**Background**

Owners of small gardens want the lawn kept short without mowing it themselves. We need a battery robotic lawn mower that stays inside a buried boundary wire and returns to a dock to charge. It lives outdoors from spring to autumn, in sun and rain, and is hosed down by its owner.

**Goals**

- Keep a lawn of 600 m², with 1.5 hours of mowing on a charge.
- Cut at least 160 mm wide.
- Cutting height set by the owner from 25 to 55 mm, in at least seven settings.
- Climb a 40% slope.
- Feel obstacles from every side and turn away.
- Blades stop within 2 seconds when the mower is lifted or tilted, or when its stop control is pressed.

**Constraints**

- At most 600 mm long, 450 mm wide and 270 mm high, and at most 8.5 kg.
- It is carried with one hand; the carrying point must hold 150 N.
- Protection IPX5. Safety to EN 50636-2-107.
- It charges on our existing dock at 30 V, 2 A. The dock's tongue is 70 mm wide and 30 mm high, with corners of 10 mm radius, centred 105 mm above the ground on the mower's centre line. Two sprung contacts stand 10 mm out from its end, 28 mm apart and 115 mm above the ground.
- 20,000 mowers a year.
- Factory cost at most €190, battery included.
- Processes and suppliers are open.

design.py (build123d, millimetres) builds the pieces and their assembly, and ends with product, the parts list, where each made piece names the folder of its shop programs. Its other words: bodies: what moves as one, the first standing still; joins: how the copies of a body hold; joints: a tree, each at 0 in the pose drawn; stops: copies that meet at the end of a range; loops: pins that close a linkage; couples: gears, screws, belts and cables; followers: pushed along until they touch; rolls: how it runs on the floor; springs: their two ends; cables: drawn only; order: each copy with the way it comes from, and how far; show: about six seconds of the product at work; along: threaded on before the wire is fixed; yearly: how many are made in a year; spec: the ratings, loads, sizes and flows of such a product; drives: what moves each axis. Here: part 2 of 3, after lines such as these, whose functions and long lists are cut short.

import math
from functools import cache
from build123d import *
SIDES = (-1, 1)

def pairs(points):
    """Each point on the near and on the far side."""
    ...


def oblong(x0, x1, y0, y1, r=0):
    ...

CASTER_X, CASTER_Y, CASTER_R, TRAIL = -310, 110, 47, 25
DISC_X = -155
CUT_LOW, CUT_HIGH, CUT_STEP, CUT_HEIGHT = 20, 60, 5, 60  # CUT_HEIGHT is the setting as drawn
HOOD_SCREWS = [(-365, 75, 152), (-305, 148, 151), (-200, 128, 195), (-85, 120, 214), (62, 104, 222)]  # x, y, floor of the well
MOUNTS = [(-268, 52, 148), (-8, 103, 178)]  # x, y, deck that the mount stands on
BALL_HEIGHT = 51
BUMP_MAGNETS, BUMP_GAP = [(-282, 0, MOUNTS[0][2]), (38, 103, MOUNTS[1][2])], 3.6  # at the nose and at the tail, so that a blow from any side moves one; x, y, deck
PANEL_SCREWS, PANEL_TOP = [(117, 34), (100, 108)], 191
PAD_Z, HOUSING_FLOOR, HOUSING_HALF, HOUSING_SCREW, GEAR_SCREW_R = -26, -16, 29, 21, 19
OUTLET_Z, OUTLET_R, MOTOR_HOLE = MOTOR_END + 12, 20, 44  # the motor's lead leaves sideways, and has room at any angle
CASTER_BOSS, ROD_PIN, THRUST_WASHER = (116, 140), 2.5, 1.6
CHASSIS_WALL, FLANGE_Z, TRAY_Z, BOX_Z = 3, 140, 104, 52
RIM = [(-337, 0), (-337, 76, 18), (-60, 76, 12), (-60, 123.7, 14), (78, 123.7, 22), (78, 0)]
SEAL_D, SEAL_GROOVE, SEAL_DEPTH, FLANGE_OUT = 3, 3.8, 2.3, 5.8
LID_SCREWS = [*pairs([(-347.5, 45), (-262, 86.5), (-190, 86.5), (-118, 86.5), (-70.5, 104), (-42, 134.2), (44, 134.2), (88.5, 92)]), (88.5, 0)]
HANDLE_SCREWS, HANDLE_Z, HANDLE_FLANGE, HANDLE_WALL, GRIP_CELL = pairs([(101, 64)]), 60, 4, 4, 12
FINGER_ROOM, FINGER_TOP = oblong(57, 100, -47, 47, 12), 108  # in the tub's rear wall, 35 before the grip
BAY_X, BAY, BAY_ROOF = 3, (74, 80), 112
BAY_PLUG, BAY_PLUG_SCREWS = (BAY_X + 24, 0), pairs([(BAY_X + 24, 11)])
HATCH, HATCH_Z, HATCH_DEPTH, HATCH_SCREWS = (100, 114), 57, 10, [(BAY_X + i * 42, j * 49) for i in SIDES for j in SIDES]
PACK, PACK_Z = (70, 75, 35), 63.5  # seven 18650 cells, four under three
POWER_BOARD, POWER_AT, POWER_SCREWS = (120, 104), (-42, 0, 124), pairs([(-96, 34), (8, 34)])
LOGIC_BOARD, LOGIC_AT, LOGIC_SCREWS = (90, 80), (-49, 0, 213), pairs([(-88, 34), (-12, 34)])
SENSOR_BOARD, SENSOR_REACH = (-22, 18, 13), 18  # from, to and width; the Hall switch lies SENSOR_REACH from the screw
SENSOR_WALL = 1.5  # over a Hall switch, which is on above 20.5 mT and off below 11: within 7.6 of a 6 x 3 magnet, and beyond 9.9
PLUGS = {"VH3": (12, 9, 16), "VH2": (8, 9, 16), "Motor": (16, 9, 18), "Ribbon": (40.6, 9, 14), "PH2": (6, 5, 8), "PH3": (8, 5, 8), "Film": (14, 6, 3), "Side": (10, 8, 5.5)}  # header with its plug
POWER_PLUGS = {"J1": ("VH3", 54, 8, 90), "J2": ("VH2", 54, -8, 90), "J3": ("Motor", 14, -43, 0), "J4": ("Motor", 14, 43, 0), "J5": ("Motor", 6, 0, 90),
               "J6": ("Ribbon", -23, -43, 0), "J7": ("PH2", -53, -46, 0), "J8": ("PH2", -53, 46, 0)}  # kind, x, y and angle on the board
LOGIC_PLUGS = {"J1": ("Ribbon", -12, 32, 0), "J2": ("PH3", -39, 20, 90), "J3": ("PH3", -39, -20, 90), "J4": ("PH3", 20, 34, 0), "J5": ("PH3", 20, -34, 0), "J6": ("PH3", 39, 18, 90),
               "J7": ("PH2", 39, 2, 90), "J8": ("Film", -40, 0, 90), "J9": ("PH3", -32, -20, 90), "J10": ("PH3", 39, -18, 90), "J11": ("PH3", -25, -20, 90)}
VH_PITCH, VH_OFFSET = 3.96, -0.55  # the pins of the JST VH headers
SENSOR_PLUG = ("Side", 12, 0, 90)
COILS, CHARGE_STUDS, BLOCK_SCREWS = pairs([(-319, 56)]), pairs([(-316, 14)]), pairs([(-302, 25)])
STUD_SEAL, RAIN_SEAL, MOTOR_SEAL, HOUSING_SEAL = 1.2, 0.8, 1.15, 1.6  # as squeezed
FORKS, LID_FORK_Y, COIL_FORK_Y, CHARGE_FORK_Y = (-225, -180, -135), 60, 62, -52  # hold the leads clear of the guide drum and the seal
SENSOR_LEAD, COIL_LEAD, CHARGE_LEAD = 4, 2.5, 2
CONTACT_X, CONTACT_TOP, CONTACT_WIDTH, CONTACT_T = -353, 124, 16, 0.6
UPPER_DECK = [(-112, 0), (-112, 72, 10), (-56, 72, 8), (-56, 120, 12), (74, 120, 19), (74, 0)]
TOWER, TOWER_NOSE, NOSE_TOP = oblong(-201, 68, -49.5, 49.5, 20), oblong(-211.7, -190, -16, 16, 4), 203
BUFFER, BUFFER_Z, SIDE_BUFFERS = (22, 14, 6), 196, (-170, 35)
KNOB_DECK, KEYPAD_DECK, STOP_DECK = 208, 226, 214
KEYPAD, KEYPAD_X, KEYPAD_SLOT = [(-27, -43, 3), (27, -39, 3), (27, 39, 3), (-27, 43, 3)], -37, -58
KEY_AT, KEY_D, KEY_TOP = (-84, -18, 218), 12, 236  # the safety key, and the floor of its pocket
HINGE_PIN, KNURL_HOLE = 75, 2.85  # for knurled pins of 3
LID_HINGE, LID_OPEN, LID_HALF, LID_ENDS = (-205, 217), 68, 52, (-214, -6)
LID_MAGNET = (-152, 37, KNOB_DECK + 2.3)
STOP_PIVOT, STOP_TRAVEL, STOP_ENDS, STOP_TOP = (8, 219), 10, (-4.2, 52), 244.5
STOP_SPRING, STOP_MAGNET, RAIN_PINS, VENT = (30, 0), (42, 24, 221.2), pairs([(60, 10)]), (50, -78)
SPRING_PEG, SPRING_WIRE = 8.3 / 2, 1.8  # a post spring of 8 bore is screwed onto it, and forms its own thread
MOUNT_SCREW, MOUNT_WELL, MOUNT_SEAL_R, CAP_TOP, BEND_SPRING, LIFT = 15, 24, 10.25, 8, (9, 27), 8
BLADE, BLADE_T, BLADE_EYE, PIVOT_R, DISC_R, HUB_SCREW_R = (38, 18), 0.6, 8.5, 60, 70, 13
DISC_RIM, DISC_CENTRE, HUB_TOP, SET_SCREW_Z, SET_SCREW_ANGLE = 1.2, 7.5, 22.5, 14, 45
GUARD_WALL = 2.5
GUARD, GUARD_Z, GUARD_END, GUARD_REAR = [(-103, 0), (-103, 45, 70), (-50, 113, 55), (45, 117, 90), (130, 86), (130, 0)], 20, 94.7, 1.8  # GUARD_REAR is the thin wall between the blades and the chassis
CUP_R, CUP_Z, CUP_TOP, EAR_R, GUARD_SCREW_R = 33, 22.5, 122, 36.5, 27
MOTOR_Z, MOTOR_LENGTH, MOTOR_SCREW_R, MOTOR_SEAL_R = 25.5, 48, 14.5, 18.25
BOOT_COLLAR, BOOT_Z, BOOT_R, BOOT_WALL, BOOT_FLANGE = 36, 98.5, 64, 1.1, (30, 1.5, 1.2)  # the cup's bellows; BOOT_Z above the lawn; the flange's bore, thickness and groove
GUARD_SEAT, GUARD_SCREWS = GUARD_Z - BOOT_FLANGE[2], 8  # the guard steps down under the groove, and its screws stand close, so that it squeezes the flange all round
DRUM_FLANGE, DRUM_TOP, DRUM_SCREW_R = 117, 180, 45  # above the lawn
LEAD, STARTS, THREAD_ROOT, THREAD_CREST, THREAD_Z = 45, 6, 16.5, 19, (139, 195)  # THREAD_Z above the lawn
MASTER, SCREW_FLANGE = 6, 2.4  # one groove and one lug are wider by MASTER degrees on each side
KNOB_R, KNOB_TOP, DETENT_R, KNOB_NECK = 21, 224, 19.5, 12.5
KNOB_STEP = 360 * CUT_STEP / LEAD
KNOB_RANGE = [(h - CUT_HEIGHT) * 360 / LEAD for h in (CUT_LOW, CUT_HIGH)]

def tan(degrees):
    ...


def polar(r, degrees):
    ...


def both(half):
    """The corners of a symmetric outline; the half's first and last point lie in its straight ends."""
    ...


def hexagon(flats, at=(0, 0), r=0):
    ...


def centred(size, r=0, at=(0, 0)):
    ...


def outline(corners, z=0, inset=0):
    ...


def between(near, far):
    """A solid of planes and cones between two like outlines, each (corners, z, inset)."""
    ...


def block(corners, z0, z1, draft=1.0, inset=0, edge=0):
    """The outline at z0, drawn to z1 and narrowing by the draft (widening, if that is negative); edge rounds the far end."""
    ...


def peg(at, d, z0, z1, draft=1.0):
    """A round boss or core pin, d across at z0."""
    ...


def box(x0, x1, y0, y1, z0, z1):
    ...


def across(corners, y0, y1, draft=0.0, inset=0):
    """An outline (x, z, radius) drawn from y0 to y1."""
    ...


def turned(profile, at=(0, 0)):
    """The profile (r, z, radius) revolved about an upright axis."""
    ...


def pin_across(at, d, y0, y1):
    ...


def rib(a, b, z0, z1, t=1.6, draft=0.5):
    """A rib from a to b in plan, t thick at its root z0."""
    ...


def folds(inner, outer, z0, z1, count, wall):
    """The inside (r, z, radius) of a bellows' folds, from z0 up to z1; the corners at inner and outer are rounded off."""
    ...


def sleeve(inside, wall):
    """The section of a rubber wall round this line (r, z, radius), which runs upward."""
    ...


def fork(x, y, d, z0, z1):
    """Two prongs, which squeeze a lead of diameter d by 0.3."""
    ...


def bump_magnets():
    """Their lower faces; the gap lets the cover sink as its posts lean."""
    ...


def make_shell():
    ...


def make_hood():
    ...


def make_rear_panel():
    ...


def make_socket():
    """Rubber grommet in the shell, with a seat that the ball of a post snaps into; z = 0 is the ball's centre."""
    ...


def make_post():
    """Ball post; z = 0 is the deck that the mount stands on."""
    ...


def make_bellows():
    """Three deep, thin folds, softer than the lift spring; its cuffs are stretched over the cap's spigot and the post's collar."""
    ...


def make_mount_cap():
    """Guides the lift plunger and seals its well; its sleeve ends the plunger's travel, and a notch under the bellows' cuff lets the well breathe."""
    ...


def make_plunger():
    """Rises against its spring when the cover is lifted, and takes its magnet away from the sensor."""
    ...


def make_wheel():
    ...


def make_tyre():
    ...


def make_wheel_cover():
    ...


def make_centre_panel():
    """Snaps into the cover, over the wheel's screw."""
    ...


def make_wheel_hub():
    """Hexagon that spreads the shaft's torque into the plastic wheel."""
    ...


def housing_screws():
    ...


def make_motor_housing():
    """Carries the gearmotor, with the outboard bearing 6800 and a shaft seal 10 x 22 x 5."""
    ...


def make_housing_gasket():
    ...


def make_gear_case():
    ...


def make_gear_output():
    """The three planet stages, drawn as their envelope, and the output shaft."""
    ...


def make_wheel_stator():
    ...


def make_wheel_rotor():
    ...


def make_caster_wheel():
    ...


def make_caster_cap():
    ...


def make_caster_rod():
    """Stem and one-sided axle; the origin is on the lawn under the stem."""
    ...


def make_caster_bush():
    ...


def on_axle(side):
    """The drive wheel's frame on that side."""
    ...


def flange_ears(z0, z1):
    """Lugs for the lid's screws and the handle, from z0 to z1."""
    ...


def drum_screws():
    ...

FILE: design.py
def make_tub():
    w, rim, floor = CHASSIS_WALL, both(RIM), TRAY_Z + CHASSIS_WALL
    tray, seat = oblong(RIM[0][0], -20, -RIM[1][1], RIM[1][1], RIM[1][2]), BOX_Z + HATCH_DEPTH
    rear, bay, hatch = [*rim[2:6]], centred(BAY, 5, (BAY_X, 0)), centred(HATCH, 9, (BAY_X, 0))
    with BuildPart() as tub:
        add([block(tray, FLANGE_Z, TRAY_Z, 1, 0, 8), block(rear, FLANGE_Z, BOX_Z, 1, 0, 13)])
        add(block(FINGER_ROOM, BOX_Z, FINGER_TOP, 1, 0, 6), mode=Mode.SUBTRACT)
        add([block(rim, FLANGE_Z, FLANGE_Z - 5, 1, -FLANGE_OUT), *flange_ears(FLANGE_Z, FLANGE_Z - 3)])
        add([between((oblong(x - 3, RIM[0][0] + 2, v - 1, v + 1), FLANGE_Z - 2, 0), (oblong(RIM[0][0] + 0.6, RIM[0][0] + 2, v - 0.8, v + 0.8), FLANGE_Z - 22, 0))
             for x, y in LID_SCREWS[:2] for v in (y - 4.8, y + 4.8)])  # gussets under the two front lugs
        for side in SIDES:
            # Outrigger for the caster
            boss = (CASTER_X, side * CASTER_Y)
            add(block([(-337, side * 78), (CASTER_X - 12, side * (CASTER_Y + 8), 14), (CASTER_X, side * (CASTER_Y + 27), 6), (CASTER_X + 13, side * (CASTER_Y + 6), 14), (-268, side * 78)], FLANGE_Z, FLANGE_Z - 3, 2))
            add(peg((CASTER_X, side * (CASTER_Y + 15)), 4, FLANGE_Z, FLANGE_Z - 4, -1), mode=Mode.SUBTRACT)
            add([peg(boss, 18, FLANGE_Z, CASTER_BOSS[0]), *(rib((x, side * 70), boss, FLANGE_Z - 1, CASTER_BOSS[0] + 4, 2.2) for x in (-326, -303, -276))])
            # Pad and bosses for the motor housing
            add([on_axle(side) * body for body in (block(centred((2 * HOUSING_HALF + 3,) * 2, 9), PAD_Z - 2.5, PAD_Z, 2), *(peg(p, 8.6, PAD_Z - 1, HOUSING_FLOOR) for p in housing_screws()))])
        add([block(tray, FLANGE_Z, floor, 1, w, 5), block(rear, FLANGE_Z, BOX_Z + w, 1, w, 10) - block(FINGER_ROOM, BOX_Z, FINGER_TOP + w, 1, -w, 9), block(rim, FLANGE_Z, FLANGE_Z - 2.8, 1, w)], mode=Mode.SUBTRACT)
        add(block(rim, FLANGE_Z, FLANGE_Z - SEAL_DEPTH, 1, -SEAL_GROOVE) - block(rim, FLANGE_Z, FLANGE_Z - 3, -1), mode=Mode.SUBTRACT)
        # Battery bay, open from below
        add([block(hatch, BOX_Z + 1, seat + w, 2, -w), block(bay, seat, BAY_ROOF + w, 1, -w, 4), *(peg(p, 7.6, seat, seat + 13) for p in HATCH_SCREWS)])
        cradle = [*(rib((BAY_X - 40, y), (BAY_X + 40, y), BAY_ROOF + 1, PACK_Z + 2, 2.2) for y in (-19, 19)), rib((BAY_X - 22, -43), (BAY_X - 22, 43), BAY_ROOF + 1, PACK_Z + 2, 2.2),
                  *(rib((BAY_X + 8, side * 19), (BAY_X + 8, side * 43), BAY_ROOF + 1, PACK_Z + 2, 2.2) for side in SIDES)]
        add([block(hatch, BOX_Z, seat, 2), block(bay, seat - 0.1, BAY_ROOF, 1).cut(*cradle), block(centred((PACK[0] + 1.1, PACK[1] + 0.7), at=(BAY_X, 0)), seat, PACK_Z + PACK[2], 0.5)], mode=Mode.SUBTRACT)
        # Bosses for the power board and the guide drum, and cups for the coils
        add([*(peg(p, 7, floor - 1 if p[0] < -60 else BAY_ROOF + 1, POWER_AT[2]) for p in POWER_SCREWS), *(peg(p, 7.8, floor - 1, DRUM_FLANGE) for p in drum_screws()), *(peg(p, 14, floor - 1, floor + 6) for p in COILS)])
        add([*(peg(p, 2.3, POWER_AT[2], floor if p[0] < -60 else BAY_ROOF + 2.5, 0.5) for p in POWER_SCREWS), *(peg(p, 2.8, DRUM_FLANGE, floor - 0.8, 0.5) for p in drum_screws()),
             *(peg(p, 10.2, floor + 6, floor, 0.5) for p in COILS), *(peg(p, 2.8, seat, seat + 11, 0.5) for p in HATCH_SCREWS)], mode=Mode.SUBTRACT)
        # Blind bosses for the charging block and the battery's plug, and the collars for the guide drum and the cup's bellows
        add([*(peg(p, 7.8, floor - 1, TRAY_Z + 12) for p in BLOCK_SCREWS), *(peg(p, 6.4, BAY_ROOF + 1, BAY_ROOF + 10.5) for p in BAY_PLUG_SCREWS), peg((DISC_X, 0), 76.6, floor - 1, floor + 5.5),
             peg((DISC_X, 0), 2 * BOOT_COLLAR + 0.4, TRAY_Z + 1, BOOT_Z, 0.5)])
        add([*(peg(p, 2.8, TRAY_Z, TRAY_Z + 9.8, 0.5) for p in BLOCK_SCREWS), *(peg(p, 2.3, BAY_ROOF, BAY_ROOF + 8.4, 0.5) for p in BAY_PLUG_SCREWS), peg((DISC_X, 0), 70.8, floor, floor + 5.5, -0.5)], mode=Mode.SUBTRACT)
        add([peg((DISC_X, 0), 2 * CUP_R + 0.5, floor, BOOT_Z - 1, -0.5), block(centred((8.6, 13.6), 0.5, BAY_PLUG), BAY_ROOF, BAY_ROOF + w), *(pin for p in CHARGE_STUDS for pin in (peg(p, 4.3, TRAY_Z, floor), peg(p, 7.6, TRAY_Z, TRAY_Z + STUD_SEAL))),
             *(peg(p, 4 + 0.6 * (p in HANDLE_SCREWS), FLANGE_Z, FLANGE_Z - 5, -1) for p in LID_SCREWS + HANDLE_SCREWS)], mode=Mode.SUBTRACT)
        add([prong for x in FORKS for y, lead in ((-COIL_FORK_Y, COIL_LEAD), (COIL_FORK_Y, COIL_LEAD), (CHARGE_FORK_Y, CHARGE_LEAD)) for prong in fork(x, y, lead, floor - 1, floor + 6)])
        for side in SIDES:
            low, high = CASTER_BOSS
            add(turned([(0, low), (6, low), (6, low + 6), (5.6, low + 6.5), (5.8, high - 6.2), (6, high - 6), (6, high), (0, high)], (CASTER_X, side * CASTER_Y)), mode=Mode.SUBTRACT)
            add([on_axle(side) * body for body in (peg((0, 0), MOTOR_HOLE, PAD_Z, PAD_Z - 6), *(peg(p, 3.3, HOUSING_FLOOR, PAD_Z - 1.2, 0.5) for p in housing_screws()))], mode=Mode.SUBTRACT)
    return tub.part


def make_seal():
    with BuildPart() as seal:
        path = outline(both(RIM), FLANGE_Z - SEAL_DEPTH + SEAL_D / 2, -SEAL_GROOVE / 2)
        with BuildSketch(Plane(path @ 0, z_dir=path % 0)):
            Circle(SEAL_D / 2)
        sweep(path=path)
    return seal.part


def sensor_places():
    """Screw and heading of the eight sensor boards: four for lift, two for bump, lid and stop. They hang with their parts downward, each under its magnet."""
    lift = [(x, y, z - MOUNT_WELL - 4, -math.copysign(90, y)) for x, y, z in pairs(MOUNTS)]
    under = [(*BUMP_MAGNETS[0], 180), (*BUMP_MAGNETS[1], -90), (*LID_MAGNET[:2], KNOB_DECK, 0), (*STOP_MAGNET[:2], STOP_DECK, -90)]
    return [(tuple(Vector(x, y, z) + Vector(polar(SENSOR_REACH, heading))), heading) for x, y, z, heading in lift + [(x, y, z - SENSOR_WALL, heading) for x, y, z, heading in under]]


def tower(wall):
    """The console, with its three decks and the nose for the front buffer; with wall, the room inside."""
    steps = [(-210, 130), (-210, KNOB_DECK - wall), (-122 + wall / 2, KNOB_DECK - wall), (-108 + wall / 2, KEYPAD_DECK - wall), (-wall, KEYPAD_DECK - wall), (1 - wall, STOP_DECK - wall), (80, STOP_DECK - wall), (80, 130)]
    return (block(TOWER, FLANGE_Z + 1, 230, 1, wall) & across(steps, -60, 60)) + block(TOWER_NOSE, FLANGE_Z + 1, NOSE_TOP - wall, 1, wall)


def hinge_arm(side):
    x, z = LID_HINGE
    return across([(x - 4, z - 4, 3.5), (x + 5, z - 4), (x + 5, KNOB_DECK - 1), (x + 12, KNOB_DECK - 1), (x + 10, z + 4, 3), (x - 4, z + 4, 3.5)], side * 14, side * 18)


def stop_lug(side):
    x, z = STOP_PIVOT
    return across([(x - 4.5, STOP_DECK - 1), (x + 4.5, STOP_DECK - 1), (x + 4, z + 4, 3.5), (x - 4, z + 4, 3.5)], side * 43.5, side * 47.5)


def spring_spigot(z0, z1):
    """A cross that centres the stop button's spring."""
    return [block(centred(size, at=STOP_SPRING), z0, z1, 1) for size in ((8, 1.4), (1.4, 8))]


def handle_gusset(x, y):
    """Leads the handle's moment from its boss into the upper deck."""
    wall, knee = UPPER_DECK[-1][0] - 2, FLANGE_Z + 20
    return [rib((wall, y), (x, y), FLANGE_Z + 1, knee, 3.2), between((oblong(wall, x - 0.2, y - 1.43, y + 1.43), knee, 0), (oblong(wall, wall + 3, y - 1.3, y + 1.3), MOUNTS[1][2] - 4, 0))]


def buffer_places():
    """On the console's drafted walls: in front, behind and two on each side."""
    spots = [(TOWER_NOSE[0][0], 0, 180), (TOWER[1][0], 0, 0), *((x, side * TOWER[2][1], side * 90) for x in SIDE_BUFFERS for side in SIDES)]
    return [Location((x, y, FLANGE_Z + 1), (0, 0, heading)) * Rot(0, -1, 0) * Pos(0, 0, BUFFER_Z - FLANGE_Z - 1) * Plane.YZ.location for x, y, heading in spots]


def make_buffer():
    """Self-adhesive rubber pad, which the shell's collar meets at the end of a bump."""
    with BuildPart() as buffer:
        with BuildSketch():
            RectangleRounded(*BUFFER[:2], 2)
        extrude(amount=BUFFER[2])
    return buffer.part


def detent_place():
    return DISC_X - DETENT_R, 0


def make_chassis_lid():
    w, rim, (front, rear) = CHASSIS_WALL, both(RIM), MOUNTS
    mount_screws = [(x + side * MOUNT_SCREW, y, z) for x, y, z in pairs(MOUNTS) for side in SIDES]
    hung, seated, (start, end, width) = sensor_places()[:4], sensor_places()[4:], SENSOR_BOARD
    knob, detent, hang = (DISC_X, 0), detent_place(), MOUNT_WELL + 4
    with BuildPart() as lid:
        add([block(rim, FLANGE_Z, FLANGE_Z + w, 1, -FLANGE_OUT), *flange_ears(FLANGE_Z, FLANGE_Z + w)])
        add([block(rim, FLANGE_Z + 1, front[2], 2, 2, 2), block(both(UPPER_DECK), FLANGE_Z + 2, rear[2], 1, 0, 3), tower(0)])
        add([block(rim, FLANGE_Z + 0.5, FLANGE_Z - 2.5, 3, w + 0.25), *(peg(p, 7.8 + 0.8 * (p in HANDLE_SCREWS), FLANGE_Z + 1, FLANGE_Z + (20 if p in HANDLE_SCREWS else 13.5)) for p in LID_SCREWS + HANDLE_SCREWS)])
        add([body for p in HANDLE_SCREWS for body in handle_gusset(*p)])
        add([block(rim, FLANGE_Z - 3, front[2] - w, 1, 2 + w), block(both(UPPER_DECK), FLANGE_Z + 2, rear[2] - w, 1, w, 1), tower(w)], mode=Mode.SUBTRACT)
        # Wells for the lift plungers, and blind bosses for the mounts and the boards
        add([*(peg(p, 23.4, p[2] - 1, p[2] - MOUNT_WELL - 2.5) for p in pairs(MOUNTS)), *(peg(p, 6.4, p[2] - 1, p[2] - 9.5) for p in mount_screws),
             *(peg(p, 6.8, p[2] + hang - 1, p[2]) for p, _ in hung), *(peg(p, 6.4, p[2] + 0.5, p[2] + 9) for p, _ in seated), *(peg(p, 6.8, KEYPAD_DECK - 1, LOGIC_AT[2]) for p in LOGIC_SCREWS)])
        add([rib(p, (p[0], p[1] + math.copysign(8, p[1])), p[2] + hang - 1, p[2] + 3, 4.4) for p, _ in hung])
        add([rib((x - MOUNT_SCREW, y), (x + MOUNT_SCREW, y), z - 1, z - 9, 4) for x, y, z in pairs(MOUNTS)])
        add([prong for x in FORKS for side in SIDES for prong in fork(x, side * LID_FORK_Y, SENSOR_LEAD, front[2] - w + 1, front[2] - w - 10)])
        # Cheeks and recesses keep the sensor boards from turning
        add([Location(p, (0, 0, heading)) * rib((-SENSOR_REACH - 3, y), (3 - SENSOR_REACH, y), 2, -1.6, 1.6, 2) for p, heading in hung for y in (-width / 2 - 0.9, width / 2 + 0.9)])
        add([Location(p, (0, 0, heading)) * block(oblong(start - 0.3, end + 0.3, -width / 2 - 0.15, width / 2 + 0.15, 1.5), 0, SENSOR_WALL - w, -3) for p, heading in seated], mode=Mode.SUBTRACT)
        add([*(peg(p, 18, p[2], p[2] - MOUNT_WELL, 0.6) for p in pairs(MOUNTS)), *(peg(p, 2.3, p[2], p[2] - 7.5, 0.5) for p in mount_screws),
             *(peg(p, 2.3, p[2], p[2] + 7.2, 0.5) for p, _ in sensor_places()), *(peg(p, 2.3, LOGIC_AT[2], KEYPAD_DECK - w, 0.5) for p in LOGIC_SCREWS),
             *(peg(p, 2.8 + 0.5 * (p in HANDLE_SCREWS), FLANGE_Z, FLANGE_Z + (16 if p in HANDLE_SCREWS else 11.2), 0.5) for p in LID_SCREWS + HANDLE_SCREWS)], mode=Mode.SUBTRACT)
        add([peg(p, 3.6, p[2] + hang, p[2] + 10, 0.5) for p, _ in hung], mode=Mode.SUBTRACT)
        # Blind pocket for the safety key, over the logic board's reed switch
        add(peg(KEY_AT, KEY_D + 5, KEYPAD_DECK - 1, KEY_AT[2] - 2))
        add(peg(KEY_AT, KEY_D + 0.4, KEY_AT[2], KEYPAD_DECK, -1), mode=Mode.SUBTRACT)
        # Bearing, detent pocket, end stop and scale of the height knob
        add([peg(knob, 22, KNOB_DECK - 1, THREAD_Z[1] + 2.2), peg(knob, 21.6, KNOB_DECK - 1, KNOB_DECK + 1), peg(detent, 9.8, KNOB_DECK - 1, KNOB_DECK - 12.2), knob_stop(KNOB_DECK - 1, KNOB_DECK + 4, -1)])
        mouth, neck = THREAD_Z[1] + 2.2, KNOB_NECK / 2 + 0.2
        bore = [(0, mouth), (9.2, mouth), (8.2, mouth + 2.2), (8.13, KNOB_DECK - 1.5), (neck, KNOB_DECK - 1.5), (neck, KNOB_DECK + 1), (0, KNOB_DECK + 1)]  # its cone leads the O-ring in
        add([turned(bore, knob), peg(detent, 5.4, KNOB_DECK, KNOB_DECK - 10, 0.5)], mode=Mode.SUBTRACT)
        ticks = [Location((DISC_X, 0), (0, 0, KNOB_RANGE[0] + k * KNOB_STEP)) * block(oblong(KNOB_R + 2, KNOB_R + 7, -0.6, 0.6), KNOB_DECK, KNOB_DECK - 0.5, 10) for k in range(9)]
        add(ticks, mode=Mode.SUBTRACT)
        # Hinges of the keypad lid and the stop button, and the seat of the button's spring
        add([*map(hinge_arm, SIDES), *map(stop_lug, SIDES), *spring_spigot(STOP_DECK - 1, STOP_DECK + 3)])
        add([pin_across(LID_HINGE, KNURL_HOLE, -20, 20), *(pin_across(STOP_PIVOT, KNURL_HOLE, side * 45 - 4, side * 45 + 4) for side in SIDES)], mode=Mode.SUBTRACT)
        add([block(centred((3, 16), 1, (KEYPAD_SLOT, 0)), KEYPAD_DECK - w, KEYPAD_DECK, -1), peg(VENT, 4, rear[2] - w, rear[2], -1), *(peg(p, 3.2, STOP_DECK - w, STOP_DECK, -1) for p in RAIN_PINS)], mode=Mode.SUBTRACT)
    return lid.part


def make_hatch():
    """Flush with the tub. Its collars land on the tub, and so set how far its inner rib squeezes the gasket."""
    outer, land, plate = centred(HATCH, 9, (BAY_X, 0)), centred((BAY[0] + 7, BAY[1] + 7), 8, (BAY_X, 0)), BOX_Z + CHASSIS_WALL
    with BuildPart() as hatch:
        add(block(outer, BOX_Z, HATCH_Z + 3, 1, 0.6))
        add(block(outer, plate, HATCH_Z + 4, -1, 2.6), mode=Mode.SUBTRACT)
        add(block(land, plate - 1, HATCH_Z + 3, 1, -1.1) - block(land, plate - 1, HATCH_Z + 4, -1, 1.1))
        add([body for p in HATCH_SCREWS for body in (peg(p, 11.4, plate - 1, HATCH_Z + 2), peg(p, 7.4, HATCH_Z, BOX_Z + HATCH_DEPTH, 2))])
        add([body for p in HATCH_SCREWS for body in (peg(p, 7.6, BOX_Z, HATCH_Z), peg(p, 3.8, BOX_Z + HATCH_DEPTH, HATCH_Z, -1))], mode=Mode.SUBTRACT)
    return hatch.part


def make_hatch_gasket():
    with BuildPart() as gasket:
        with BuildSketch(Plane.XY.offset(BOX_Z + HATCH_DEPTH - 3)), Locations((BAY_X, 0)):
            RectangleRounded(BAY[0] + 13, BAY[1] + 13, 11)
            RectangleRounded(BAY[0] + 1, BAY[1] + 1, 5, mode=Mode.SUBTRACT)
        extrude(amount=3)
    return gasket.part


def make_battery_pad():
    with BuildPart() as pad:
        with BuildSketch(Plane.XY.offset(BOX_Z + CHASSIS_WALL)), Locations((BAY_X, 0)):
            RectangleRounded(PACK[0] - 16, PACK[1] - 6, 5)
        extrude(amount=12)
    return pad.part


def make_battery():
    """Shrink-wrapped pack: four cells under three, and the protection board at their ends."""
    (length, width, height), d = PACK, PACK[1] / 4
    with BuildPart() as pack:
        with BuildSketch(Plane.YZ.offset(BAY_X - length / 2)):
            with Locations(*(((k - 1.5) * d, PACK_Z + d / 2) for k in range(4)), *(((k - 1) * d, PACK_Z + height - d / 2) for k in range(3))):
                Circle(d / 2 - 0.01)
            Polygon((-1.5 * d, PACK_Z + 4), (1.5 * d, PACK_Z + 4), (d + 3, PACK_Z + height - 6), (-d - 3, PACK_Z + height - 6), align=None)
        extrude(amount=length - 4)
        add(box(BAY_X + length / 2 - 4, BAY_X + length / 2, -30, 30, PACK_Z + 3, PACK_Z + height - 3))
    return pack.part


def make_battery_plug():
    """Panel socket in the bay's roof, with the battery's angled plug in it."""
    with BuildPart() as plug:
        add([block(centred((10, 30), 2, BAY_PLUG), BAY_ROOF - 2, BAY_ROOF, 0), block(centred((8, 13), 0.5, BAY_PLUG), BAY_ROOF - 9, BAY_ROOF + 8, 0)])
        add([peg(p, 3.2, BAY_ROOF - 2, BAY_ROOF, 0) for p in BAY_PLUG_SCREWS], mode=Mode.SUBTRACT)
    return plug.part


def handle_body(wall):
    """The handle before its window is cut; with wall, the room inside."""
    (x, y), top = HANDLE_SCREWS[1], FLANGE_Z - 3
    body = block(oblong(x - 11, x + 12, -y + 9, y - 9, 4), top, HANDLE_Z + wall, 1.5, wall, 0 if wall else 3)
    gussets = [between((oblong(u - 1.7, u + 1.7, *sorted((side * (y - 11), side * (y + 8)))), top - 3, 0), (oblong(u - 1.2, u + 1.2, *sorted((side * (y - 13), side * (y - 11)))), top - 70, 0))
               for u in (x - 6.2, x + 7.2) for side in SIDES]
    return body if wall else (body + block(oblong(x - 10, x + 11, -y - 11, y + 11, 4), top, top - HANDLE_FLANGE, 2)).fuse(*gussets)


def make_handle():
    """A ribbed grip with rounded edges and a drain in each cell, on two channel legs, which hang from the flange."""
    x, top, grip = HANDLE_SCREWS[1][0], FLANGE_Z - 3, HANDLE_Z + 16
    with BuildPart() as handle:
        add(handle_body(0))
        add([handle_body(HANDLE_WALL).cut(*(rib((x - 12, k * GRIP_CELL), (x + 13, k * GRIP_CELL), HANDLE_Z + 2, grip - 0.5, 2.4) for k in range(-3, 4))), handle_window()], mode=Mode.SUBTRACT)
        fillet([e for e in handle.edges().filter_by(Axis.Y) if abs((e @ 0).Z - grip) < 1e-3 and abs((e @ 0).X - x - 0.5) > 9], 2.2)
        add([block(centred((9, 5), 2, (x + 0.5, (k + 0.5) * GRIP_CELL)), HANDLE_Z + HANDLE_WALL, HANDLE_Z - 1, -2) for k in range(-4, 4)], mode=Mode.SUBTRACT)
        add([peg(p, 4.6, top, top - HANDLE_FLANGE, -1) for p in HANDLE_SCREWS], mode=Mode.SUBTRACT)
    return handle.part


def handle_window():
    x, y = HANDLE_SCREWS[1]
    return Plane.YZ.location * block([(-y + 19, FLANGE_Z), (-y + 21, HANDLE_Z + 16, 12), (y - 21, HANDLE_Z + 16, 12), (y - 19, FLANGE_Z)], x - 14, x + 15, 0)


def make_charge_block():
    """Backs both contacts, between cheeks that lead the dock's tongue in and stop it."""
    top, nose = TRAY_Z - CONTACT_T, CONTACT_X - 7
    with BuildPart() as holder:
        add(block(oblong(nose, -296, -32, 32, 4), top - 3.5, top, 2))
        add([*(rib((nose + 1, y), (-339.5, y), top - 1, CONTACT_TOP + 3, 3, 1) for y in (-27, 0, 27)), *(peg(p, 8, top - 1, TRAY_Z, 2) for p in BLOCK_SCREWS)])
        add([*(peg(p, 9.4, top - 3.5, top, 1) for p in CHARGE_STUDS), *(peg(p, 4, top - 3.5, TRAY_Z, 1) for p in BLOCK_SCREWS)], mode=Mode.SUBTRACT)
        add([block(centred((15, 19), 2, (CONTACT_X + 5, y)), top - 3.5, top, -2) for _, y in CHARGE_STUDS], mode=Mode.SUBTRACT)  # windows under the contacts
    return holder.part


def make_contact():
    """Leaf that the dock's tongue presses on; the origin is on its stud, which is soldered in all round."""
    x, t, r = CONTACT_X - CHARGE_STUDS[0][0], CONTACT_T, 3
    with BuildPart() as contact:
        with BuildSketch(Plane.XZ):
            add(Face(outline([(8, -t), (x, -t, r + t), (x, CONTACT_TOP - TRAY_Z), (x + t, CONTACT_TOP - TRAY_Z), (x + t, 0, r), (8, 0)])))
        extrude(amount=CONTACT_WIDTH / 2, both=True)
        Cylinder(2.05, 4, mode=Mode.SUBTRACT)
    return contact.part


# ---- Console
def keypad_lid_body(wall):
    (nose, tail), half = LID_ENDS, LID_HALF
    plan = block([(nose, -half, 36), (tail, -half, 5), (tail, half, 5), (nose, half, 36)], KNOB_DECK + 1, 250, 1.5, wall)
    crown = [(nose - 6, 227 - wall), (-110, 239 - wall), (tail + 6, 244.6 - wall)]
    side = Wire([Edge.make_three_point_arc(*crown), *Wire.make_polygon([crown[2], (tail + 6, 200), (nose - 6, 200), crown[0]], close=False).edges()])
    body = (plan & Solid.extrude(Face(Plane.XZ.offset(-60).location * side), (0, -120, 0))).solid()
    return body.fillet(4 - wall, body.faces().sort_by(Axis.Z)[-1].edges())


def keypad_lid_relief():
    return across([(-190, KNOB_DECK + 1), (-100, KEYPAD_DECK), (10, KEYPAD_DECK), (10, 200), (-190, 200)], -60, 60)


def make_keypad_lid():
    (x, z), tail = LID_HINGE, LID_ENDS[1]
    tongue = [(tail - 2, KEYPAD_DECK), (tail + 1.4, KEYPAD_DECK), (tail + 3.2, KEYPAD_DECK + 2.3), (tail + 3.2, KEYPAD_DECK + 3.3), (tail - 2, KEYPAD_DECK + 3.3)]
    with BuildPart() as lid:
        add(keypad_lid_body(0))
        add([keypad_lid_body(2.2), keypad_lid_relief()], mode=Mode.SUBTRACT)
        add([block(oblong(x - 4, x + 4, y - 0.9, y + 0.9), 227.6, z - 4, 0.5) for y in (-19.2, -12.8, 12.8, 19.2)])
        add([across(tongue, -10, 10), peg(LID_MAGNET, 8.8, LID_MAGNET[2], 233.5, -0.5)])
        add([pin_across(LID_HINGE, 3.2, -60, 60), peg(LID_MAGNET, 6.15, LID_MAGNET[2], LID_MAGNET[2] + 3, 0.5), peg(LID_MAGNET, 5.6, LID_MAGNET[2] + 2, 232.5, 0.5)], mode=Mode.SUBTRACT)
    return lid.part


def stop_button_relief():
    (x, z), tail = STOP_PIVOT, STOP_ENDS[1]
    lift = z + (STOP_DECK - z + (tail - x) * math.sin(math.radians(STOP_TRAVEL))) / math.cos(math.radians(STOP_TRAVEL))  # the rear edge meets the deck at full travel
    return across([(-10, KEYPAD_DECK), (1.8, KEYPAD_DECK), (2.5, z - 4), (x + 6, z - 4), (x + 24, lift), (60, lift), (60, 200), (-10, 200)], -60, 60)


def latch_notch():
    return block(oblong(STOP_ENDS[0] - 3, STOP_ENDS[0] + 5, -11, 11), KEYPAD_DECK - 1, KEYPAD_DECK + 3.4, 3)


def make_stop_button():
    """Rocker: pressed at the rear, it brings its magnet to the sensor and lets the lid's tongue go."""
    (nose, tail), half = STOP_ENDS, LID_HALF + 0.4
    plan = [(nose - 0.3, -half, 5), (tail + 0.2, -half, 18), (tail + 0.2, half, 18), (nose - 0.3, half, 5)]
    with BuildPart() as button:
        add(block(plan, STOP_DECK, STOP_TOP, 1.5, 0, 4))
        add([block(plan, STOP_DECK, STOP_TOP - 2.2, 1.5, 2.2, 1.8), stop_button_relief()], mode=Mode.SUBTRACT)
        add([peg(STOP_MAGNET, 9.6, STOP_TOP - 1, STOP_MAGNET[2]), *spring_spigot(STOP_TOP - 1, STOP_TOP - 7)])
        add([peg(STOP_MAGNET, 6.15, STOP_MAGNET[2], STOP_MAGNET[2] + 3, 0.5), peg(STOP_MAGNET, 5.2, STOP_MAGNET[2] + 2, STOP_TOP - 2.2, 0.5)], mode=Mode.SUBTRACT)
        add([latch_notch(), pin_across(STOP_PIVOT, 3.2, -60, 60)], mode=Mode.SUBTRACT)
    return button.part


def make_lid_spring():
    """Torsion spring round the hinge pin, with one leg on the console and one under the lid; wound by 90 degrees as it sits."""
    with BuildPart() as spring:
        add(pin_across((0, 0), 6.4, -7.5, 7.5) - pin_across((0, 0), 4, -7.5, 7.5))
        for y, start, tip in ((6.9, (0.7, -2.5), (16, KNOB_DECK + 0.6 - LID_HINGE[1])), (-6.9, (-0.95, 2.4), (20, 12.1))):
            run = Vector(tip[0] - start[0], 0, tip[1] - start[1])
            add(Solid.make_cylinder(0.58, run.length, Plane((start[0], y, start[1]), z_dir=run)))
    return spring.part


def make_keypad():
    """Sealed film with domed keys for power, mode, confirm and Bluetooth, and five lamp windows."""
    with BuildPart() as keypad:
        with BuildSketch():
            add(Face(outline(KEYPAD)))
        extrude(amount=0.8)
        add([peg(p, 11, 0.8, 1.3, 45) for p in pairs([(16, 30), (8, 6.5)])] + [peg(p, 4, 0.8, 1, 45) for p in [*pairs([(-15, 26), (-10, 11)]), (-10, 0)]])
    return keypad.part


def make_safety_key():
    """Its magnet closes the reed switch that lets the battery on; the shut lid keeps it in. z = 0 is the floor of its pocket."""
    neck, top = KEYPAD_DECK - KEY_AT[2] + 0.4, KEY_TOP - KEY_AT[2]
    with BuildPart() as key:
        add(turned([(0, 0), (KEY_D / 2 - 0.6, 0), (KEY_D / 2, 0.6), (KEY_D / 2 + 0.1, neck), (8, neck), (7.95, neck + 2, 0.8), (0, neck + 2)]))
        add(block(centred((2.6, 14)), neck + 1, top, 1, 0, 0.8))
        add([peg((0, 0), 6.15, 0, 3.2, 0.5), peg((0, 0), 5.4, 3, neck - 0.4)], mode=Mode.SUBTRACT)
    return key.part


def bare_board(corners, holes, pins=()):
    with BuildPart() as board:
        with BuildSketch():
            add(Face(outline(corners)))
            with Locations(*holes):
                Circle(1.6, mode=Mode.SUBTRACT)
            for pin in pins:
                with Locations(pin):
                    Circle(0.85, mode=Mode.SUBTRACT)
        extrude(amount=1.6)
    return board.part


def board_holes(screws, at):
    return [(x - at[0], y) for x, y in screws]


def make_power_board():
    pins = [(x + VH_OFFSET, y + (k - (int(kind[2]) - 1) / 2) * VH_PITCH) for kind, x, y, _ in POWER_PLUGS.values() if kind[:2] == "VH" for k in range(int(kind[2]))]
    return bare_board(centred(POWER_BOARD, 3), board_holes(POWER_SCREWS, POWER_AT), pins)


def make_logic_board():
    return bare_board(centred(LOGIC_BOARD, 3), board_holes(LOGIC_SCREWS, LOGIC_AT))


def make_sensor_board():
    return bare_board(oblong(*SENSOR_BOARD[:2], -SENSOR_BOARD[2] / 2, SENSOR_BOARD[2] / 2, 1.5), [(0, 0)])


# ---- Cutting unit
def blade_pivots():
    return [polar(PIVOT_R, 90 * k) for k in range(4)]


def hub_screws(angle=SET_SCREW_ANGLE):
    """In the hub they lie clear of its set screw; in the disc, at angle 0, in line with the blades."""
    return [polar(HUB_SCREW_R, angle + 90 * k) for k in range(4)]


def diagonal(r):
    return [polar(r, 45 + 90 * k) for k in range(4)]


BLADE_BEVEL = 20


def make_blade():
    """The origin is in the eye; both long edges are ground."""
    (length, width), bevel = BLADE, BLADE_T / tan(BLADE_BEVEL)
    with BuildPart() as blade:
        with BuildSketch(Plane.YZ.offset(-BLADE_EYE)):
            Polygon((-width / 2, 0), (width / 2, 0), (width / 2 - bevel, BLADE_T), (bevel - width / 2, BLADE_T), align=None)
        extrude(amount=length)
        Cylinder(3.15, 4, mode=Mode.SUBTRACT)
    return blade.part


BLADE_SCREW = dict(head=11, head_height=2.6, shoulder=6, thread=4, length=9, socket=3, socket_depth=1.8)


def make_blade_screw():
    """Shoulder screw M4, on which a blade swings; z = 0 is the face that the blade lies on."""
    s = BLADE_SCREW
    head, shoulder, thread, top, step = s["head"] / 2, s["shoulder"] / 2, s["thread"] / 2, s["head_height"], -DISC_RIM
    with BuildPart() as screw:
        add(turned([(0, top), (head - 1.5, top), (head, top - 1.5), (head, 0), (shoulder, 0), (shoulder, step), (thread - 0.2, step), (thread - 0.2, step - 0.7), (thread, step - 0.9),
                    (thread, step - s["length"]), (0, step - s["length"])]))
        add(block(hexagon(s["socket"]), top, top - s["socket_depth"], 0), mode=Mode.SUBTRACT)
    return screw.part


def make_disc():
    rim, centre = DISC_RIM, DISC_CENTRE
    with BuildPart() as disc:
        add(turned([(6.05, centre), (24, centre, 10), (48, rim, 10), (DISC_R, rim), (DISC_R - 0.2, rim + 6), (DISC_R - 2.4, rim + 6), (DISC_R - 2.6, rim + 3), (48.4, rim + 3, 7), (24.4, centre + 3, 13), (6.1, centre + 3)]))
        add([block(hexagon(11, p, 2), rim + 2, rim + 6.5) for p in blade_pivots()])
        add([body for p in blade_pivots() for body in (block(hexagon(6.82, p), rim + 3, rim + 7, -1), peg(p, 4.1, rim, rim + 3, -1))], mode=Mode.SUBTRACT)
        add([peg(p, 4.4, centre, centre + 3, -1) for p in hub_screws(0)], mode=Mode.SUBTRACT)
    return disc.part


HUB = dict(bore=8, pilot=12, flange=36, boss=16, flange_z=(DISC_CENTRE + 3, DISC_CENTRE + 10), pilot_z=DISC_CENTRE + 0.5, chamfer=0.5)


def make_disc_hub():
    (low, high), foot, c = HUB["flange_z"], HUB["pilot_z"], HUB["chamfer"]
    bore, pilot, flange, boss = (HUB[size] / 2 for size in ("bore", "pilot", "flange", "boss"))
    with BuildPart() as hub:
        add(turned([(bore, foot), (pilot - c, foot), (pilot, foot + c), (pilot, low), (flange - c, low), (flange, low + c), (flange, high), (boss, high), (boss, HUB_TOP), (bore, HUB_TOP)]))
        add([peg(p, 4, low, high, 0) for p in hub_screws()], mode=Mode.SUBTRACT)
        add(Solid.make_cylinder(2, 20, Plane((0, 0, SET_SCREW_Z), z_dir=(1, 0, 0))), mode=Mode.SUBTRACT)
    return hub.part

def guard_screws():
    return [polar(GUARD_SCREW_R, 360 * k / GUARD_SCREWS) for k in range(GUARD_SCREWS)]


def guard_body(wall):
    return block(both(GUARD), -2, GUARD_Z + GUARD_WALL - wall, 24, wall * 1.1, 9 - wall)


def guard_end(wall):
    """All beyond the guard's rear wall, which leans like the chassis behind it; with wall, also the wall itself."""
    x = GUARD_END - wall
    return across([(x, -5), (140, -5), (140, 30), (x - 35 * tan(1), 30)], -130, 130)


def make_guard():
    with BuildPart() as guard:
        add(guard_body(0))
        add([guard_body(GUARD_WALL) - guard_end(GUARD_REAR), guard_end(0)], mode=Mode.SUBTRACT)
        add([rib((78, y), (GUARD_END - 1, y), GUARD_Z + 0.5, 5) for y in range(-60, 61, 30)])  # stiffen the rear wall, above the blades
        add(peg((0, 0), 2 * CUP_R + 7.8, CUP_Z - 1, CUP_Z + 3) - peg((0, 0), 2 * CUP_R + 3.8, CUP_Z, CUP_Z + 4, -1))  # centres on the cup and its bellows
        add(peg((0, 0), 2 * CUP_R + 15, GUARD_Z, GUARD_SEAT, 70))  # keeps the wall whole under the groove
        add(turned(oblong(BOOT_FLANGE[0] - 0.5, CUP_R + 1.9, CUP_Z - BOOT_FLANGE[2], CUP_Z)), mode=Mode.SUBTRACT)
        add([rib(polar(CUP_R + 2.7, a), polar(76, a), CUP_Z - 1, CUP_Z + 2.5) for a in range(0, 360, 45)])
        add([peg((0, 0), 40, GUARD_SEAT, CUP_Z, -1), *(peg(p, 4, GUARD_SEAT, CUP_Z, -1) for p in guard_screws())], mode=Mode.SUBTRACT)
    return guard.part


def cup_ears():
    return pairs([(0, EAR_R)])


def make_motor_cup():
    """Slides in the guide drum; its two ears are the keys, and take the nut's screws."""
    with BuildPart() as cup:
        add(turned([(0, CUP_Z), (CUP_R - 0.8, CUP_Z), (CUP_R, CUP_Z + 1.5), (CUP_R, CUP_TOP), (0, CUP_TOP)]))
        add([block([(-3.6, side * 30), (3.6, side * 30), (3.6, side * (EAR_R + 3.6), 3.5), (-3.6, side * (EAR_R + 3.6), 3.5)], CUP_TOP - 14, CUP_TOP, 0) for side in SIDES])
        add(peg((0, 0), 2 * CUP_R - 3.8, CUP_TOP, MOTOR_Z, 0.5).cut(*(peg(p, 7.6, CUP_Z, CUP_Z + 13.5) for p in guard_screws())), mode=Mode.SUBTRACT)
        add([peg((0, 0), 22.2, CUP_Z, MOTOR_Z, -1), *(peg(p, 3.4, CUP_Z, MOTOR_Z, -1) for p in diagonal(MOTOR_SCREW_R)), *(peg(p, 2.9, CUP_Z, CUP_Z + 11.4, 0.5) for p in guard_screws()),
             *(peg(p, 2.4, CUP_TOP, CUP_TOP - 12, 0.5) for p in cup_ears()), block(oblong(26, 40, -5, 5), CUP_TOP, CUP_TOP - 26, 2)], mode=Mode.SUBTRACT)
        add(turned(oblong(MOTOR_SEAL_R - 1, MOTOR_SEAL_R + 1, MOTOR_Z - MOTOR_SEAL, MOTOR_Z)), mode=Mode.SUBTRACT)  # for the O-ring round the motor's screws
    return cup.part


def make_cup_seal():
    """Bellows between the tub's collar and the cup's floor, under which the guard clamps its flange; nothing slides in it."""
    (bore, flange, _), side, low, high = BOOT_FLANGE, CUP_R + 0.6, CUP_Z + 4.6, BOOT_Z - CUT_HEIGHT - 0.3
    with BuildPart() as seal:
        add(turned(sleeve([(side, CUP_Z - 1, 0), (side, low, 1.6), *folds(CUP_R - 10, BOOT_R, low, high, 2, BOOT_WALL), (BOOT_COLLAR, high, 1.6), (BOOT_COLLAR, TRAY_Z - CUT_HEIGHT, 0)], BOOT_WALL)))
        add(turned(oblong(bore, side + BOOT_WALL, CUP_Z - flange, CUP_Z)))
    return seal.part


def make_blade_stator():
    z, top = MOTOR_Z, MOTOR_Z + MOTOR_LENGTH
    with BuildPart() as stator:
        add(turned([(4.03, z - 2), (11, z - 2), (11, z), (21, z), (21, top, 1.5), (0, top), (0, top - 2), (4.03, top - 2), (4.03, top - 9), (10.4, top - 9), (10.4, z + 8), (4.03, z + 8)]))
        add(box(19, 29, -4, 4, top - 14, top - 5))  # lead outlet
        add([peg(p, 3, z, z + 7, 0) for p in diagonal(MOTOR_SCREW_R)], mode=Mode.SUBTRACT)
    return stator.part


def make_blade_rotor():
    z, top = MOTOR_Z, MOTOR_Z + MOTOR_LENGTH
    with BuildPart() as rotor:
        add(turned([(0, HUB["pilot_z"]), (3.49, HUB["pilot_z"]), (3.99, HUB["pilot_z"] + 0.5), (3.99, z + 8.05), (10, z + 8.05), (10, top - 9.05), (3.99, top - 9.05), (3.99, top - 2.5), (0, top - 2.5)]))
        add(box(3.5, 5, -4, 4, SET_SCREW_Z - 2.5, SET_SCREW_Z + 6), mode=Mode.SUBTRACT)  # the flat ends short of the tip, so the hub cannot slide off
    return rotor.part


def make_guide_drum():
    """Its foot is centred in the tub's collar."""
    floor, bore, top = TRAY_Z + CHASSIS_WALL, CUP_R + 0.25, DRUM_FLANGE + 3
    with BuildPart() as drum:
        add([peg((0, 0), 73, DRUM_FLANGE, floor + 6), peg((0, 0), 70.1, floor + 6, floor + 1, 1), peg((0, 0), 2 * bore + 6, top - 1, DRUM_TOP, 0.5), block(centred((2 * DRUM_SCREW_R / math.sqrt(2) + 12, 90), 6), DRUM_FLANGE, top, 2)])
        add(block(centred((13.6, 2 * EAR_R + 13.6), 6), top - 1, DRUM_TOP, 0.5))
        add([peg((0, 0), 2 * bore, floor + 1, DRUM_TOP, -0.5), block(centred((7.6, 2 * EAR_R + 7.8), 3.6), top, DRUM_TOP, -0.5)], mode=Mode.SUBTRACT)
        add([block(oblong(28, 42, -4, 4), top + 1, DRUM_TOP, -1), *(peg(p, 4, DRUM_FLANGE, top, -1) for p in diagonal(DRUM_SCREW_R))], mode=Mode.SUBTRACT)
    return drum.part


def thread_flank(r, play):
    """Half the angle that one rib of the height screw takes up at radius r; the flanks lean by 30 degrees."""
    return (LEAD / STARTS / 4 + ((THREAD_ROOT + THREAD_CREST) / 2 - r) * tan(30) + play) * 360 / LEAD


def twisted(edges, z0, z1, z_zero):
    """A section drawn from z0 to z1 along the screw's left-handed helix, which passes z_zero unturned."""
    section = Location((0, 0, z0), (0, 0, (z_zero - z0) * 360 / LEAD)) * Face(Wire(edges))
    return Solid.extrude_linear_with_rotation(section, (0, 0, z0), (0, 0, z1 - z0), (z0 - z1) * 360 / LEAD)


def arc_about(r, start, end):
    return Edge.make_three_point_arc(polar(r, start), polar(r, (start + end) / 2), polar(r, end))


def flank(r0, r1, middle, way, play=0.0):
    return Edge.make_three_point_arc(*(polar(r, middle + way * thread_flank(r, play)) for r in (r0, (r0 + r1) / 2, r1)))


def groove(k):
    """The angles from which the two flanks of the screw's groove k are laid off; groove 0 is the master."""
    wider = 0 if k % STARTS else MASTER
    return k * 360 / STARTS - wider, (k + 1) * 360 / STARTS + wider


def knob_drive(play, z0, z1):
    """The screw's upper end: two flats and a cut corner, so that the knob fits one way only."""
    return block([(-4, -5.5, 2), (4, -5.5, 2), (4, 1.5, 1), (0, 5.5, 1), (-4, 5.5, 2)], z0, z1, 0.5, -play / 2)


def make_height_screw():
    """Six-start screw of lead 45; a turn to the left raises the cutting unit. Its flange stops on the nut, which so can push it home into the lid."""
    root, crest, (low, high), neck, edges = THREAD_ROOT, THREAD_CREST, THREAD_Z, KNOB_NECK / 2, []
    for k in range(STARTS):
        (a, b), after = groove(k), groove(k + 1)[0]
        edges += [flank(crest, root, a, 1), arc_about(root, a + thread_flank(root, 0), b - thread_flank(root, 0)), flank(root, crest, b, -1), arc_about(crest, b - thread_flank(crest, 0), after + thread_flank(crest, 0))]
    shaft = [(0, high - SCREW_FLANGE), (crest + 2.5, high - SCREW_FLANGE), (crest + 2.5, high), (11, high), (11, high + 2), (8, high + 2), (8, high + 5.6), (6.5, high + 5.6), (6.5, high + 8.4), (8, high + 8.4),
             (8, KNOB_DECK - 2.5), (7.5, KNOB_DECK - 2), (neck, KNOB_DECK - 2), (neck, KNOB_DECK + 1), (0, KNOB_DECK + 1)]
    with BuildPart() as screw:
        add(twisted(edges, low, high - 1, CUT_HEIGHT + CUP_TOP))
        add([turned(shaft), knob_drive(0, KNOB_DECK + 1, KNOB_TOP - 6)])
        add([peg((0, 0), 2 * root - 3.6, low, high - 2.4, 0.5), peg((0, 0), 9.4, high - 3, KNOB_DECK - 4), peg((0, 0), 2.8, KNOB_TOP - 6, KNOB_DECK - 1, 0.5)], mode=Mode.SUBTRACT)
    return screw.part


def nut_lugs():
    """Three lugs, in every second groove of the screw; the wide one enters the master groove only."""
    tip, back, play, lugs = THREAD_ROOT + 0.3, THREAD_CREST + 0.7, 0.25, []
    for a, b in map(groove, range(0, STARTS, 2)):
        edges = [flank(tip, back, a, 1, play), arc_about(back, a + thread_flank(back, play), b - thread_flank(back, play)), flank(back, tip, b, -1, play), arc_about(tip, b - thread_flank(tip, play), a + thread_flank(tip, play))]
        lugs.append(twisted(edges, CUP_TOP, CUP_TOP + 3, CUP_TOP))
    return lugs


def make_height_nut():
    top = THREAD_Z[1] - SCREW_FLANGE - CUT_HIGH - 0.3
    with BuildPart() as nut:
        add([peg((0, 0), 2 * CUP_R - 0.6, CUP_TOP, CUP_TOP + 3, 2), block(centred((7, 2 * EAR_R + 7), 3.4), CUP_TOP, CUP_TOP + 3, 1), peg((0, 0), 2 * THREAD_CREST + 5.4, CUP_TOP + 1, top)])
        add([peg((0, 0), 2 * THREAD_CREST + 0.5, CUP_TOP, CUP_TOP + 3, 0), peg((0, 0), 2 * THREAD_CREST + 0.5, CUP_TOP + 3, top + 1, -1), *(peg(p, 3.3, CUP_TOP, CUP_TOP + 3, -1) for p in cup_ears())], mode=Mode.SUBTRACT)
        add(nut_lugs())
    return nut.part


def knob_stop(z0, z1, way):
    """The end stop on the console (way -1) or the lug in the knob (way 1): each takes half of the angle that the knob can't reach."""
    half = (360 - KNOB_RANGE[1] + KNOB_RANGE[0]) / 4
    middle = 90 if way < 0 else 90 - KNOB_RANGE[1] - 2 * half
    inner, outer = (12.5, 16.5) if way < 0 else (12.5, 18.5)
    return Pos(DISC_X if way < 0 else 0, 0) * block([polar(inner, middle - half), polar(outer, middle - half), polar(outer, middle + half), polar(inner, middle + half)], z0, z1, 0.5)


def make_knob():
    """Its hub carries the cutting unit on the lid's collar; its rim has a notch for the detent ball at each of the nine heights."""
    low, top = KNOB_DECK + 1, KNOB_TOP
    with BuildPart() as knob:
        add(turned([(0, low), (KNOB_R, low), (KNOB_R - 0.4, top, 1.5), (0, top)]))
        with PolarLocations(0, 18, 10):
            add(peg((KNOB_R - 0.4, 0), 2.6, low, top - 2.5, 2))  # grip
        add([peg((0, 0), 2 * KNOB_R - 6, low, top - 2.4) - peg((0, 0), 17.4, top, low - 1), knob_drive(0.15, low, top - 6), peg((0, 0), 9, top, top - 3.6, 3), peg((0, 0), 3.9, top - 6, top - 3, -1)], mode=Mode.SUBTRACT)
        add(knob_stop(top - 2, low + 0.3, 1))
        notch = Plane.YZ.location * block([(-2.6, low - 0.5), (2.6, low - 0.5), (0, low + 2.1, 0.8)], 16.5, 23, 0)
        with PolarLocations(0, 9):
            add(Rot(0, 0, 180) * notch, mode=Mode.SUBTRACT)
        add(block([(8, -2), (KNOB_R - 3, -0.4), (KNOB_R - 3, 0.4), (8, 2)], top, top - 0.6, 10), mode=Mode.SUBTRACT)  # pointer
    return knob.part


# ---- Standard and bought parts
def make_screw(d, length, head, height, pointed=False):
    """Pan or button head screw."""
    tip = [(0.1 * d, -length), (d / 2, 0.8 * d - length)] if pointed else [(0.39 * d, -length), (d / 2, 0.12 * d - length)]
    with BuildPart() as screw:
        add(turned([(0, -length), *tip, (d / 2, 0), (head / 2, 0), (head / 2, height, 0.5 * height), (0, height)]))
        add([block(centred(size), height, height * 0.45, 0) for size in ((0.9 * d, 0.22 * d), (0.22 * d, 0.9 * d))], mode=Mode.SUBTRACT)
    return screw.part


def make_set_screw(d, length):
    with BuildPart() as screw:
        add(turned([(0, -length), (0.39 * d, -length), (d / 2, 0.12 * d - length), (d / 2, 0), (0, 0)]))
        add(block(hexagon(d / 2), 0, -d / 2, 0), mode=Mode.SUBTRACT)
    return screw.part


def make_nut(d, flats, height, collar=0):
    with BuildPart() as nut:
        add([block(hexagon(flats), 0, height, 0), peg((0, 0), flats - 0.4, 0, height + collar, 0)])
        add(peg((0, 0), d, 0, height + collar, 0), mode=Mode.SUBTRACT)
    return nut.part


def make_ring(bore, d, height):
    """A washer, a bearing's ring, a disc or a pin; also the envelope of a coil spring."""
    with BuildPart() as part:
        with BuildSketch():
            Circle(d / 2)
            if bore:
                Circle(bore / 2, mode=Mode.SUBTRACT)
        extrude(amount=height)
    return part.part


def make_o_ring(bore, cord):
    with BuildPart() as o_ring:
        Torus((bore + cord) / 2, cord / 2)
    return o_ring.part


def make_ball(d):
    with BuildPart() as ball:
        Sphere(d / 2)
    return ball.part


def make_push_on():
    """Push-on washer for the end of an 8 mm rod; it bears with its inner land, at z = 0."""
    with BuildPart() as washer:
        add(turned([(4, 0), (6, 0), (7.6, 0.5), (7.6, 0.8), (6, 0.35), (4.6, 0.35), (4, 0.9)]))
    return washer.part


def make_cable_tie():
    """Drawn tight round the cuff of the cup's bellows."""
    r = BOOT_COLLAR + BOOT_WALL - 0.1
    with BuildPart() as tie:
        add([make_ring(2 * r, 2 * r + 2.4, 3.6), box(r + 0.6, r + 5, -3, 3, 0, 4.2)])
    return tie.part


def make_shaft_seal():
    with BuildPart() as seal:
        add(turned([(9.6, 0), (11, 0), (11, 5), (5.6, 5), (5, 2), (5, 1.5), (6, 1.5), (6.6, 3.8), (9.6, 3.8)]))
    return seal.part


def make_ring_terminal(stud):
    with BuildPart() as terminal:
        add([peg((0, 0), 2 * stud, 0, 0.6, 0), box(0, 2 * stud + 3, -1.6, 1.6, 0, 0.6), box(stud + 2.5, 2 * stud + 3, -1.6, 1.6, 0, 3)])
        add(peg((0, 0), stud + 0.3, 0, 1, 0), mode=Mode.SUBTRACT)
    return terminal.part


def make_plug(kind):
    """A header on the board with its keyed plug in it."""
    length, width, height = PLUGS[kind]
    with BuildPart() as plug:
        add([block(centred((length, width)), 0, 0.6 * height, 0), block(centred((length - 1.2, width - 1.2)), 0, height, 0)])
        add(block(centred((length / 3, 0.6), at=(0, width / 2 - 0.3)), 0, 0.85 * height, 0))  # latch
    return plug.part


SPRINGS = {  # wire, outside, active coils, free length, fitted length
    "Lift spring": (0.7, 11.8, 8, 30, MOUNT_WELL - 3), "Stop spring": (0.8, 10, 7, 38, STOP_TOP - 2.2 - STOP_DECK), "Detent spring": (0.55, 4.8, 5, 11, 7.88)}


def make_spring(name):
    wire, outside, _, _, fitted = SPRINGS[name]
    return make_ring(outside - 2 * wire, outside, fitted)


# ---- Places
UP, DOWN, FORE, AFT = [0, 0, 1], [0, 0, -1], [-1, 0, 0], [1, 0, 0]
FLIP = Rot(180, 0, 0)
CUTTER = Pos(DISC_X, 0, CUT_HEIGHT)
DETENT_SEAT = KNOB_DECK - 10 + SPRINGS["Detent spring"][4]
DETENT_Z = DETENT_SEAT + 1.68  # the ball's centre
HUB_PLACE = CUTTER * Rot(0, 0, SET_SCREW_ANGLE)
SENSORS = [*(f"Sensor board-{k}" for k in range(1, 8)), "Stop board-1"]
BOARDS = {"Power board-1": Pos(*POWER_AT), "Logic board-1": Pos(*LOGIC_AT) * FLIP,
          **{name: Location(at, (0, 0, heading)) * FLIP for name, (at, heading) in zip(SENSORS, sensor_places())}}
HEADERS = [*(("Power board-1", ref, *p) for ref, p in POWER_PLUGS.items()), *(("Logic board-1", ref, *p) for ref, p in LOGIC_PLUGS.items()),
           *((name, "J1", *SENSOR_PLUG) for name in SENSORS)]


def plug_places(kind):
    return [BOARDS[board] * Location((x, y, 1.6), (0, 0, angle)) for board, _, k, x, y, angle in HEADERS if k == kind]


def on_caster(side):
    return Location((CASTER_X + TRAIL, side * CASTER_Y, CASTER_R), (90, 0, 0))


def panel_flange(x):
    return PANEL_TOP - 2.25 - (x - 92) * tan(1)


if __name__ == "__main__":
    tap29_short, tap29, tap35, tap42, tap42_long = (make_screw(*size, True) for size in ((2.9, 8, 5.5, 2.4), (2.9, 9.5, 5.5, 2.4), (3.5, 13, 6.6, 2.9), (4.2, 13, 8, 3.5), (4.2, 19, 8, 3.5)))
    m3x8, m4x8, m4x10, m4x12, m5x12 = (make_screw(*size) for size in ((3, 8, 5.6, 2.4), (4, 8, 8, 3.1), (4, 10, 8, 3.1), (4, 12, 8, 3.1), (5, 12, 9.5, 2.75)))
    nut3, nut4, lock_nut = make_nut(3, 5.5, 2.4), make_nut(4, 7, 3.2), make_nut(4, 7, 3.2, 1.8)
    socket, post, bellows, mount_cap, plunger, buffer = make_socket(), make_post(), make_bellows(), make_mount_cap(), make_plunger(), make_buffer()
    bump_magnet, mount_seal = make_ring(0, 6, 4), make_o_ring(19, 1.5)
    wheel, tyre, wheel_cover, wheel_hub, housing, gasket = make_wheel(), make_tyre(), make_wheel_cover(), make_wheel_hub(), make_motor_housing(), make_housing_gasket()
    gear_case, gear_output, stator, rotor, shaft_seal = make_gear_case(), make_gear_output(), make_wheel_stator(), make_wheel_rotor(), make_shaft_seal()
    caster_wheel, caster_cap, caster_rod, bush, push_on = make_caster_wheel(), make_caster_cap(), make_caster_rod(), make_caster_bush(), make_push_on()
    blade, blade_screw, contact, sensor_board, lift_spring = make_blade(), make_blade_screw(), make_contact(), make_sensor_board(), make_spring("Lift spring")
    inner_608, outer_608, inner_6800, outer_6800 = make_ring(8, 12.5, 7), make_ring(12.6, 22, 7), make_ring(10, 12.9, 5), make_ring(13, 19, 5)
    magnet, coil, stop_pin, rod_pin, thrust_washer = make_ring(0, 6, 3), make_ring(0, 10, 16), make_ring(0, 3, 12), make_ring(1.4, ROD_PIN, 12), make_ring(8.4, 16, THRUST_WASHER)
    bend_spring, washer, sun, centre_panel = make_ring(2 * SPRING_PEG, 8 + 2 * SPRING_WIRE, BEND_SPRING[1] - BEND_SPRING[0]), make_ring(5.3, 10, 1), make_ring(3, 6, 7.5), make_centre_panel()
    rain_seal, stud_seal, screw_seal = make_ring(3, 6, 1), make_o_ring(4, 1.5), make_ring(4.2, 7, 1.25)
    terminal3, terminal4, plugs = make_ring_terminal(3), make_ring_terminal(4), {kind: make_plug(kind) for kind in PLUGS}
    axles, casters, mounts = [on_axle(s) for s in SIDES], [on_caster(s) for s in SIDES], [Pos(*p) for p in pairs(MOUNTS)]
    stems, floor = [Pos(CASTER_X, s * CASTER_Y) for s in SIDES], TRAY_Z + CHASSIS_WALL
    assembly = Compound(children=[
        Location() * make_shell(),  # Shell-1
        Location() * make_hood(),  # Hood-1
        Location() * make_rear_panel(),  # Rear panel-1
        *[Pos(*p) * FLIP * tap35 for p in pairs(HOOD_SCREWS)],  # Hood screw
        *[Pos(x, y, panel_flange(x)) * FLIP * tap35 for x, y in pairs(PANEL_SCREWS)],  # Panel screw
        *[Pos(*p) * bump_magnet for p in bump_magnets()],  # Bump magnet
        *[m * Pos(0, 0, BALL_HEIGHT) * socket for m in mounts],  # Socket
        *[m * post for m in mounts],  # Post
        *[m * Pos(0, 0, BEND_SPRING[0]) * bend_spring for m in mounts],  # Post spring
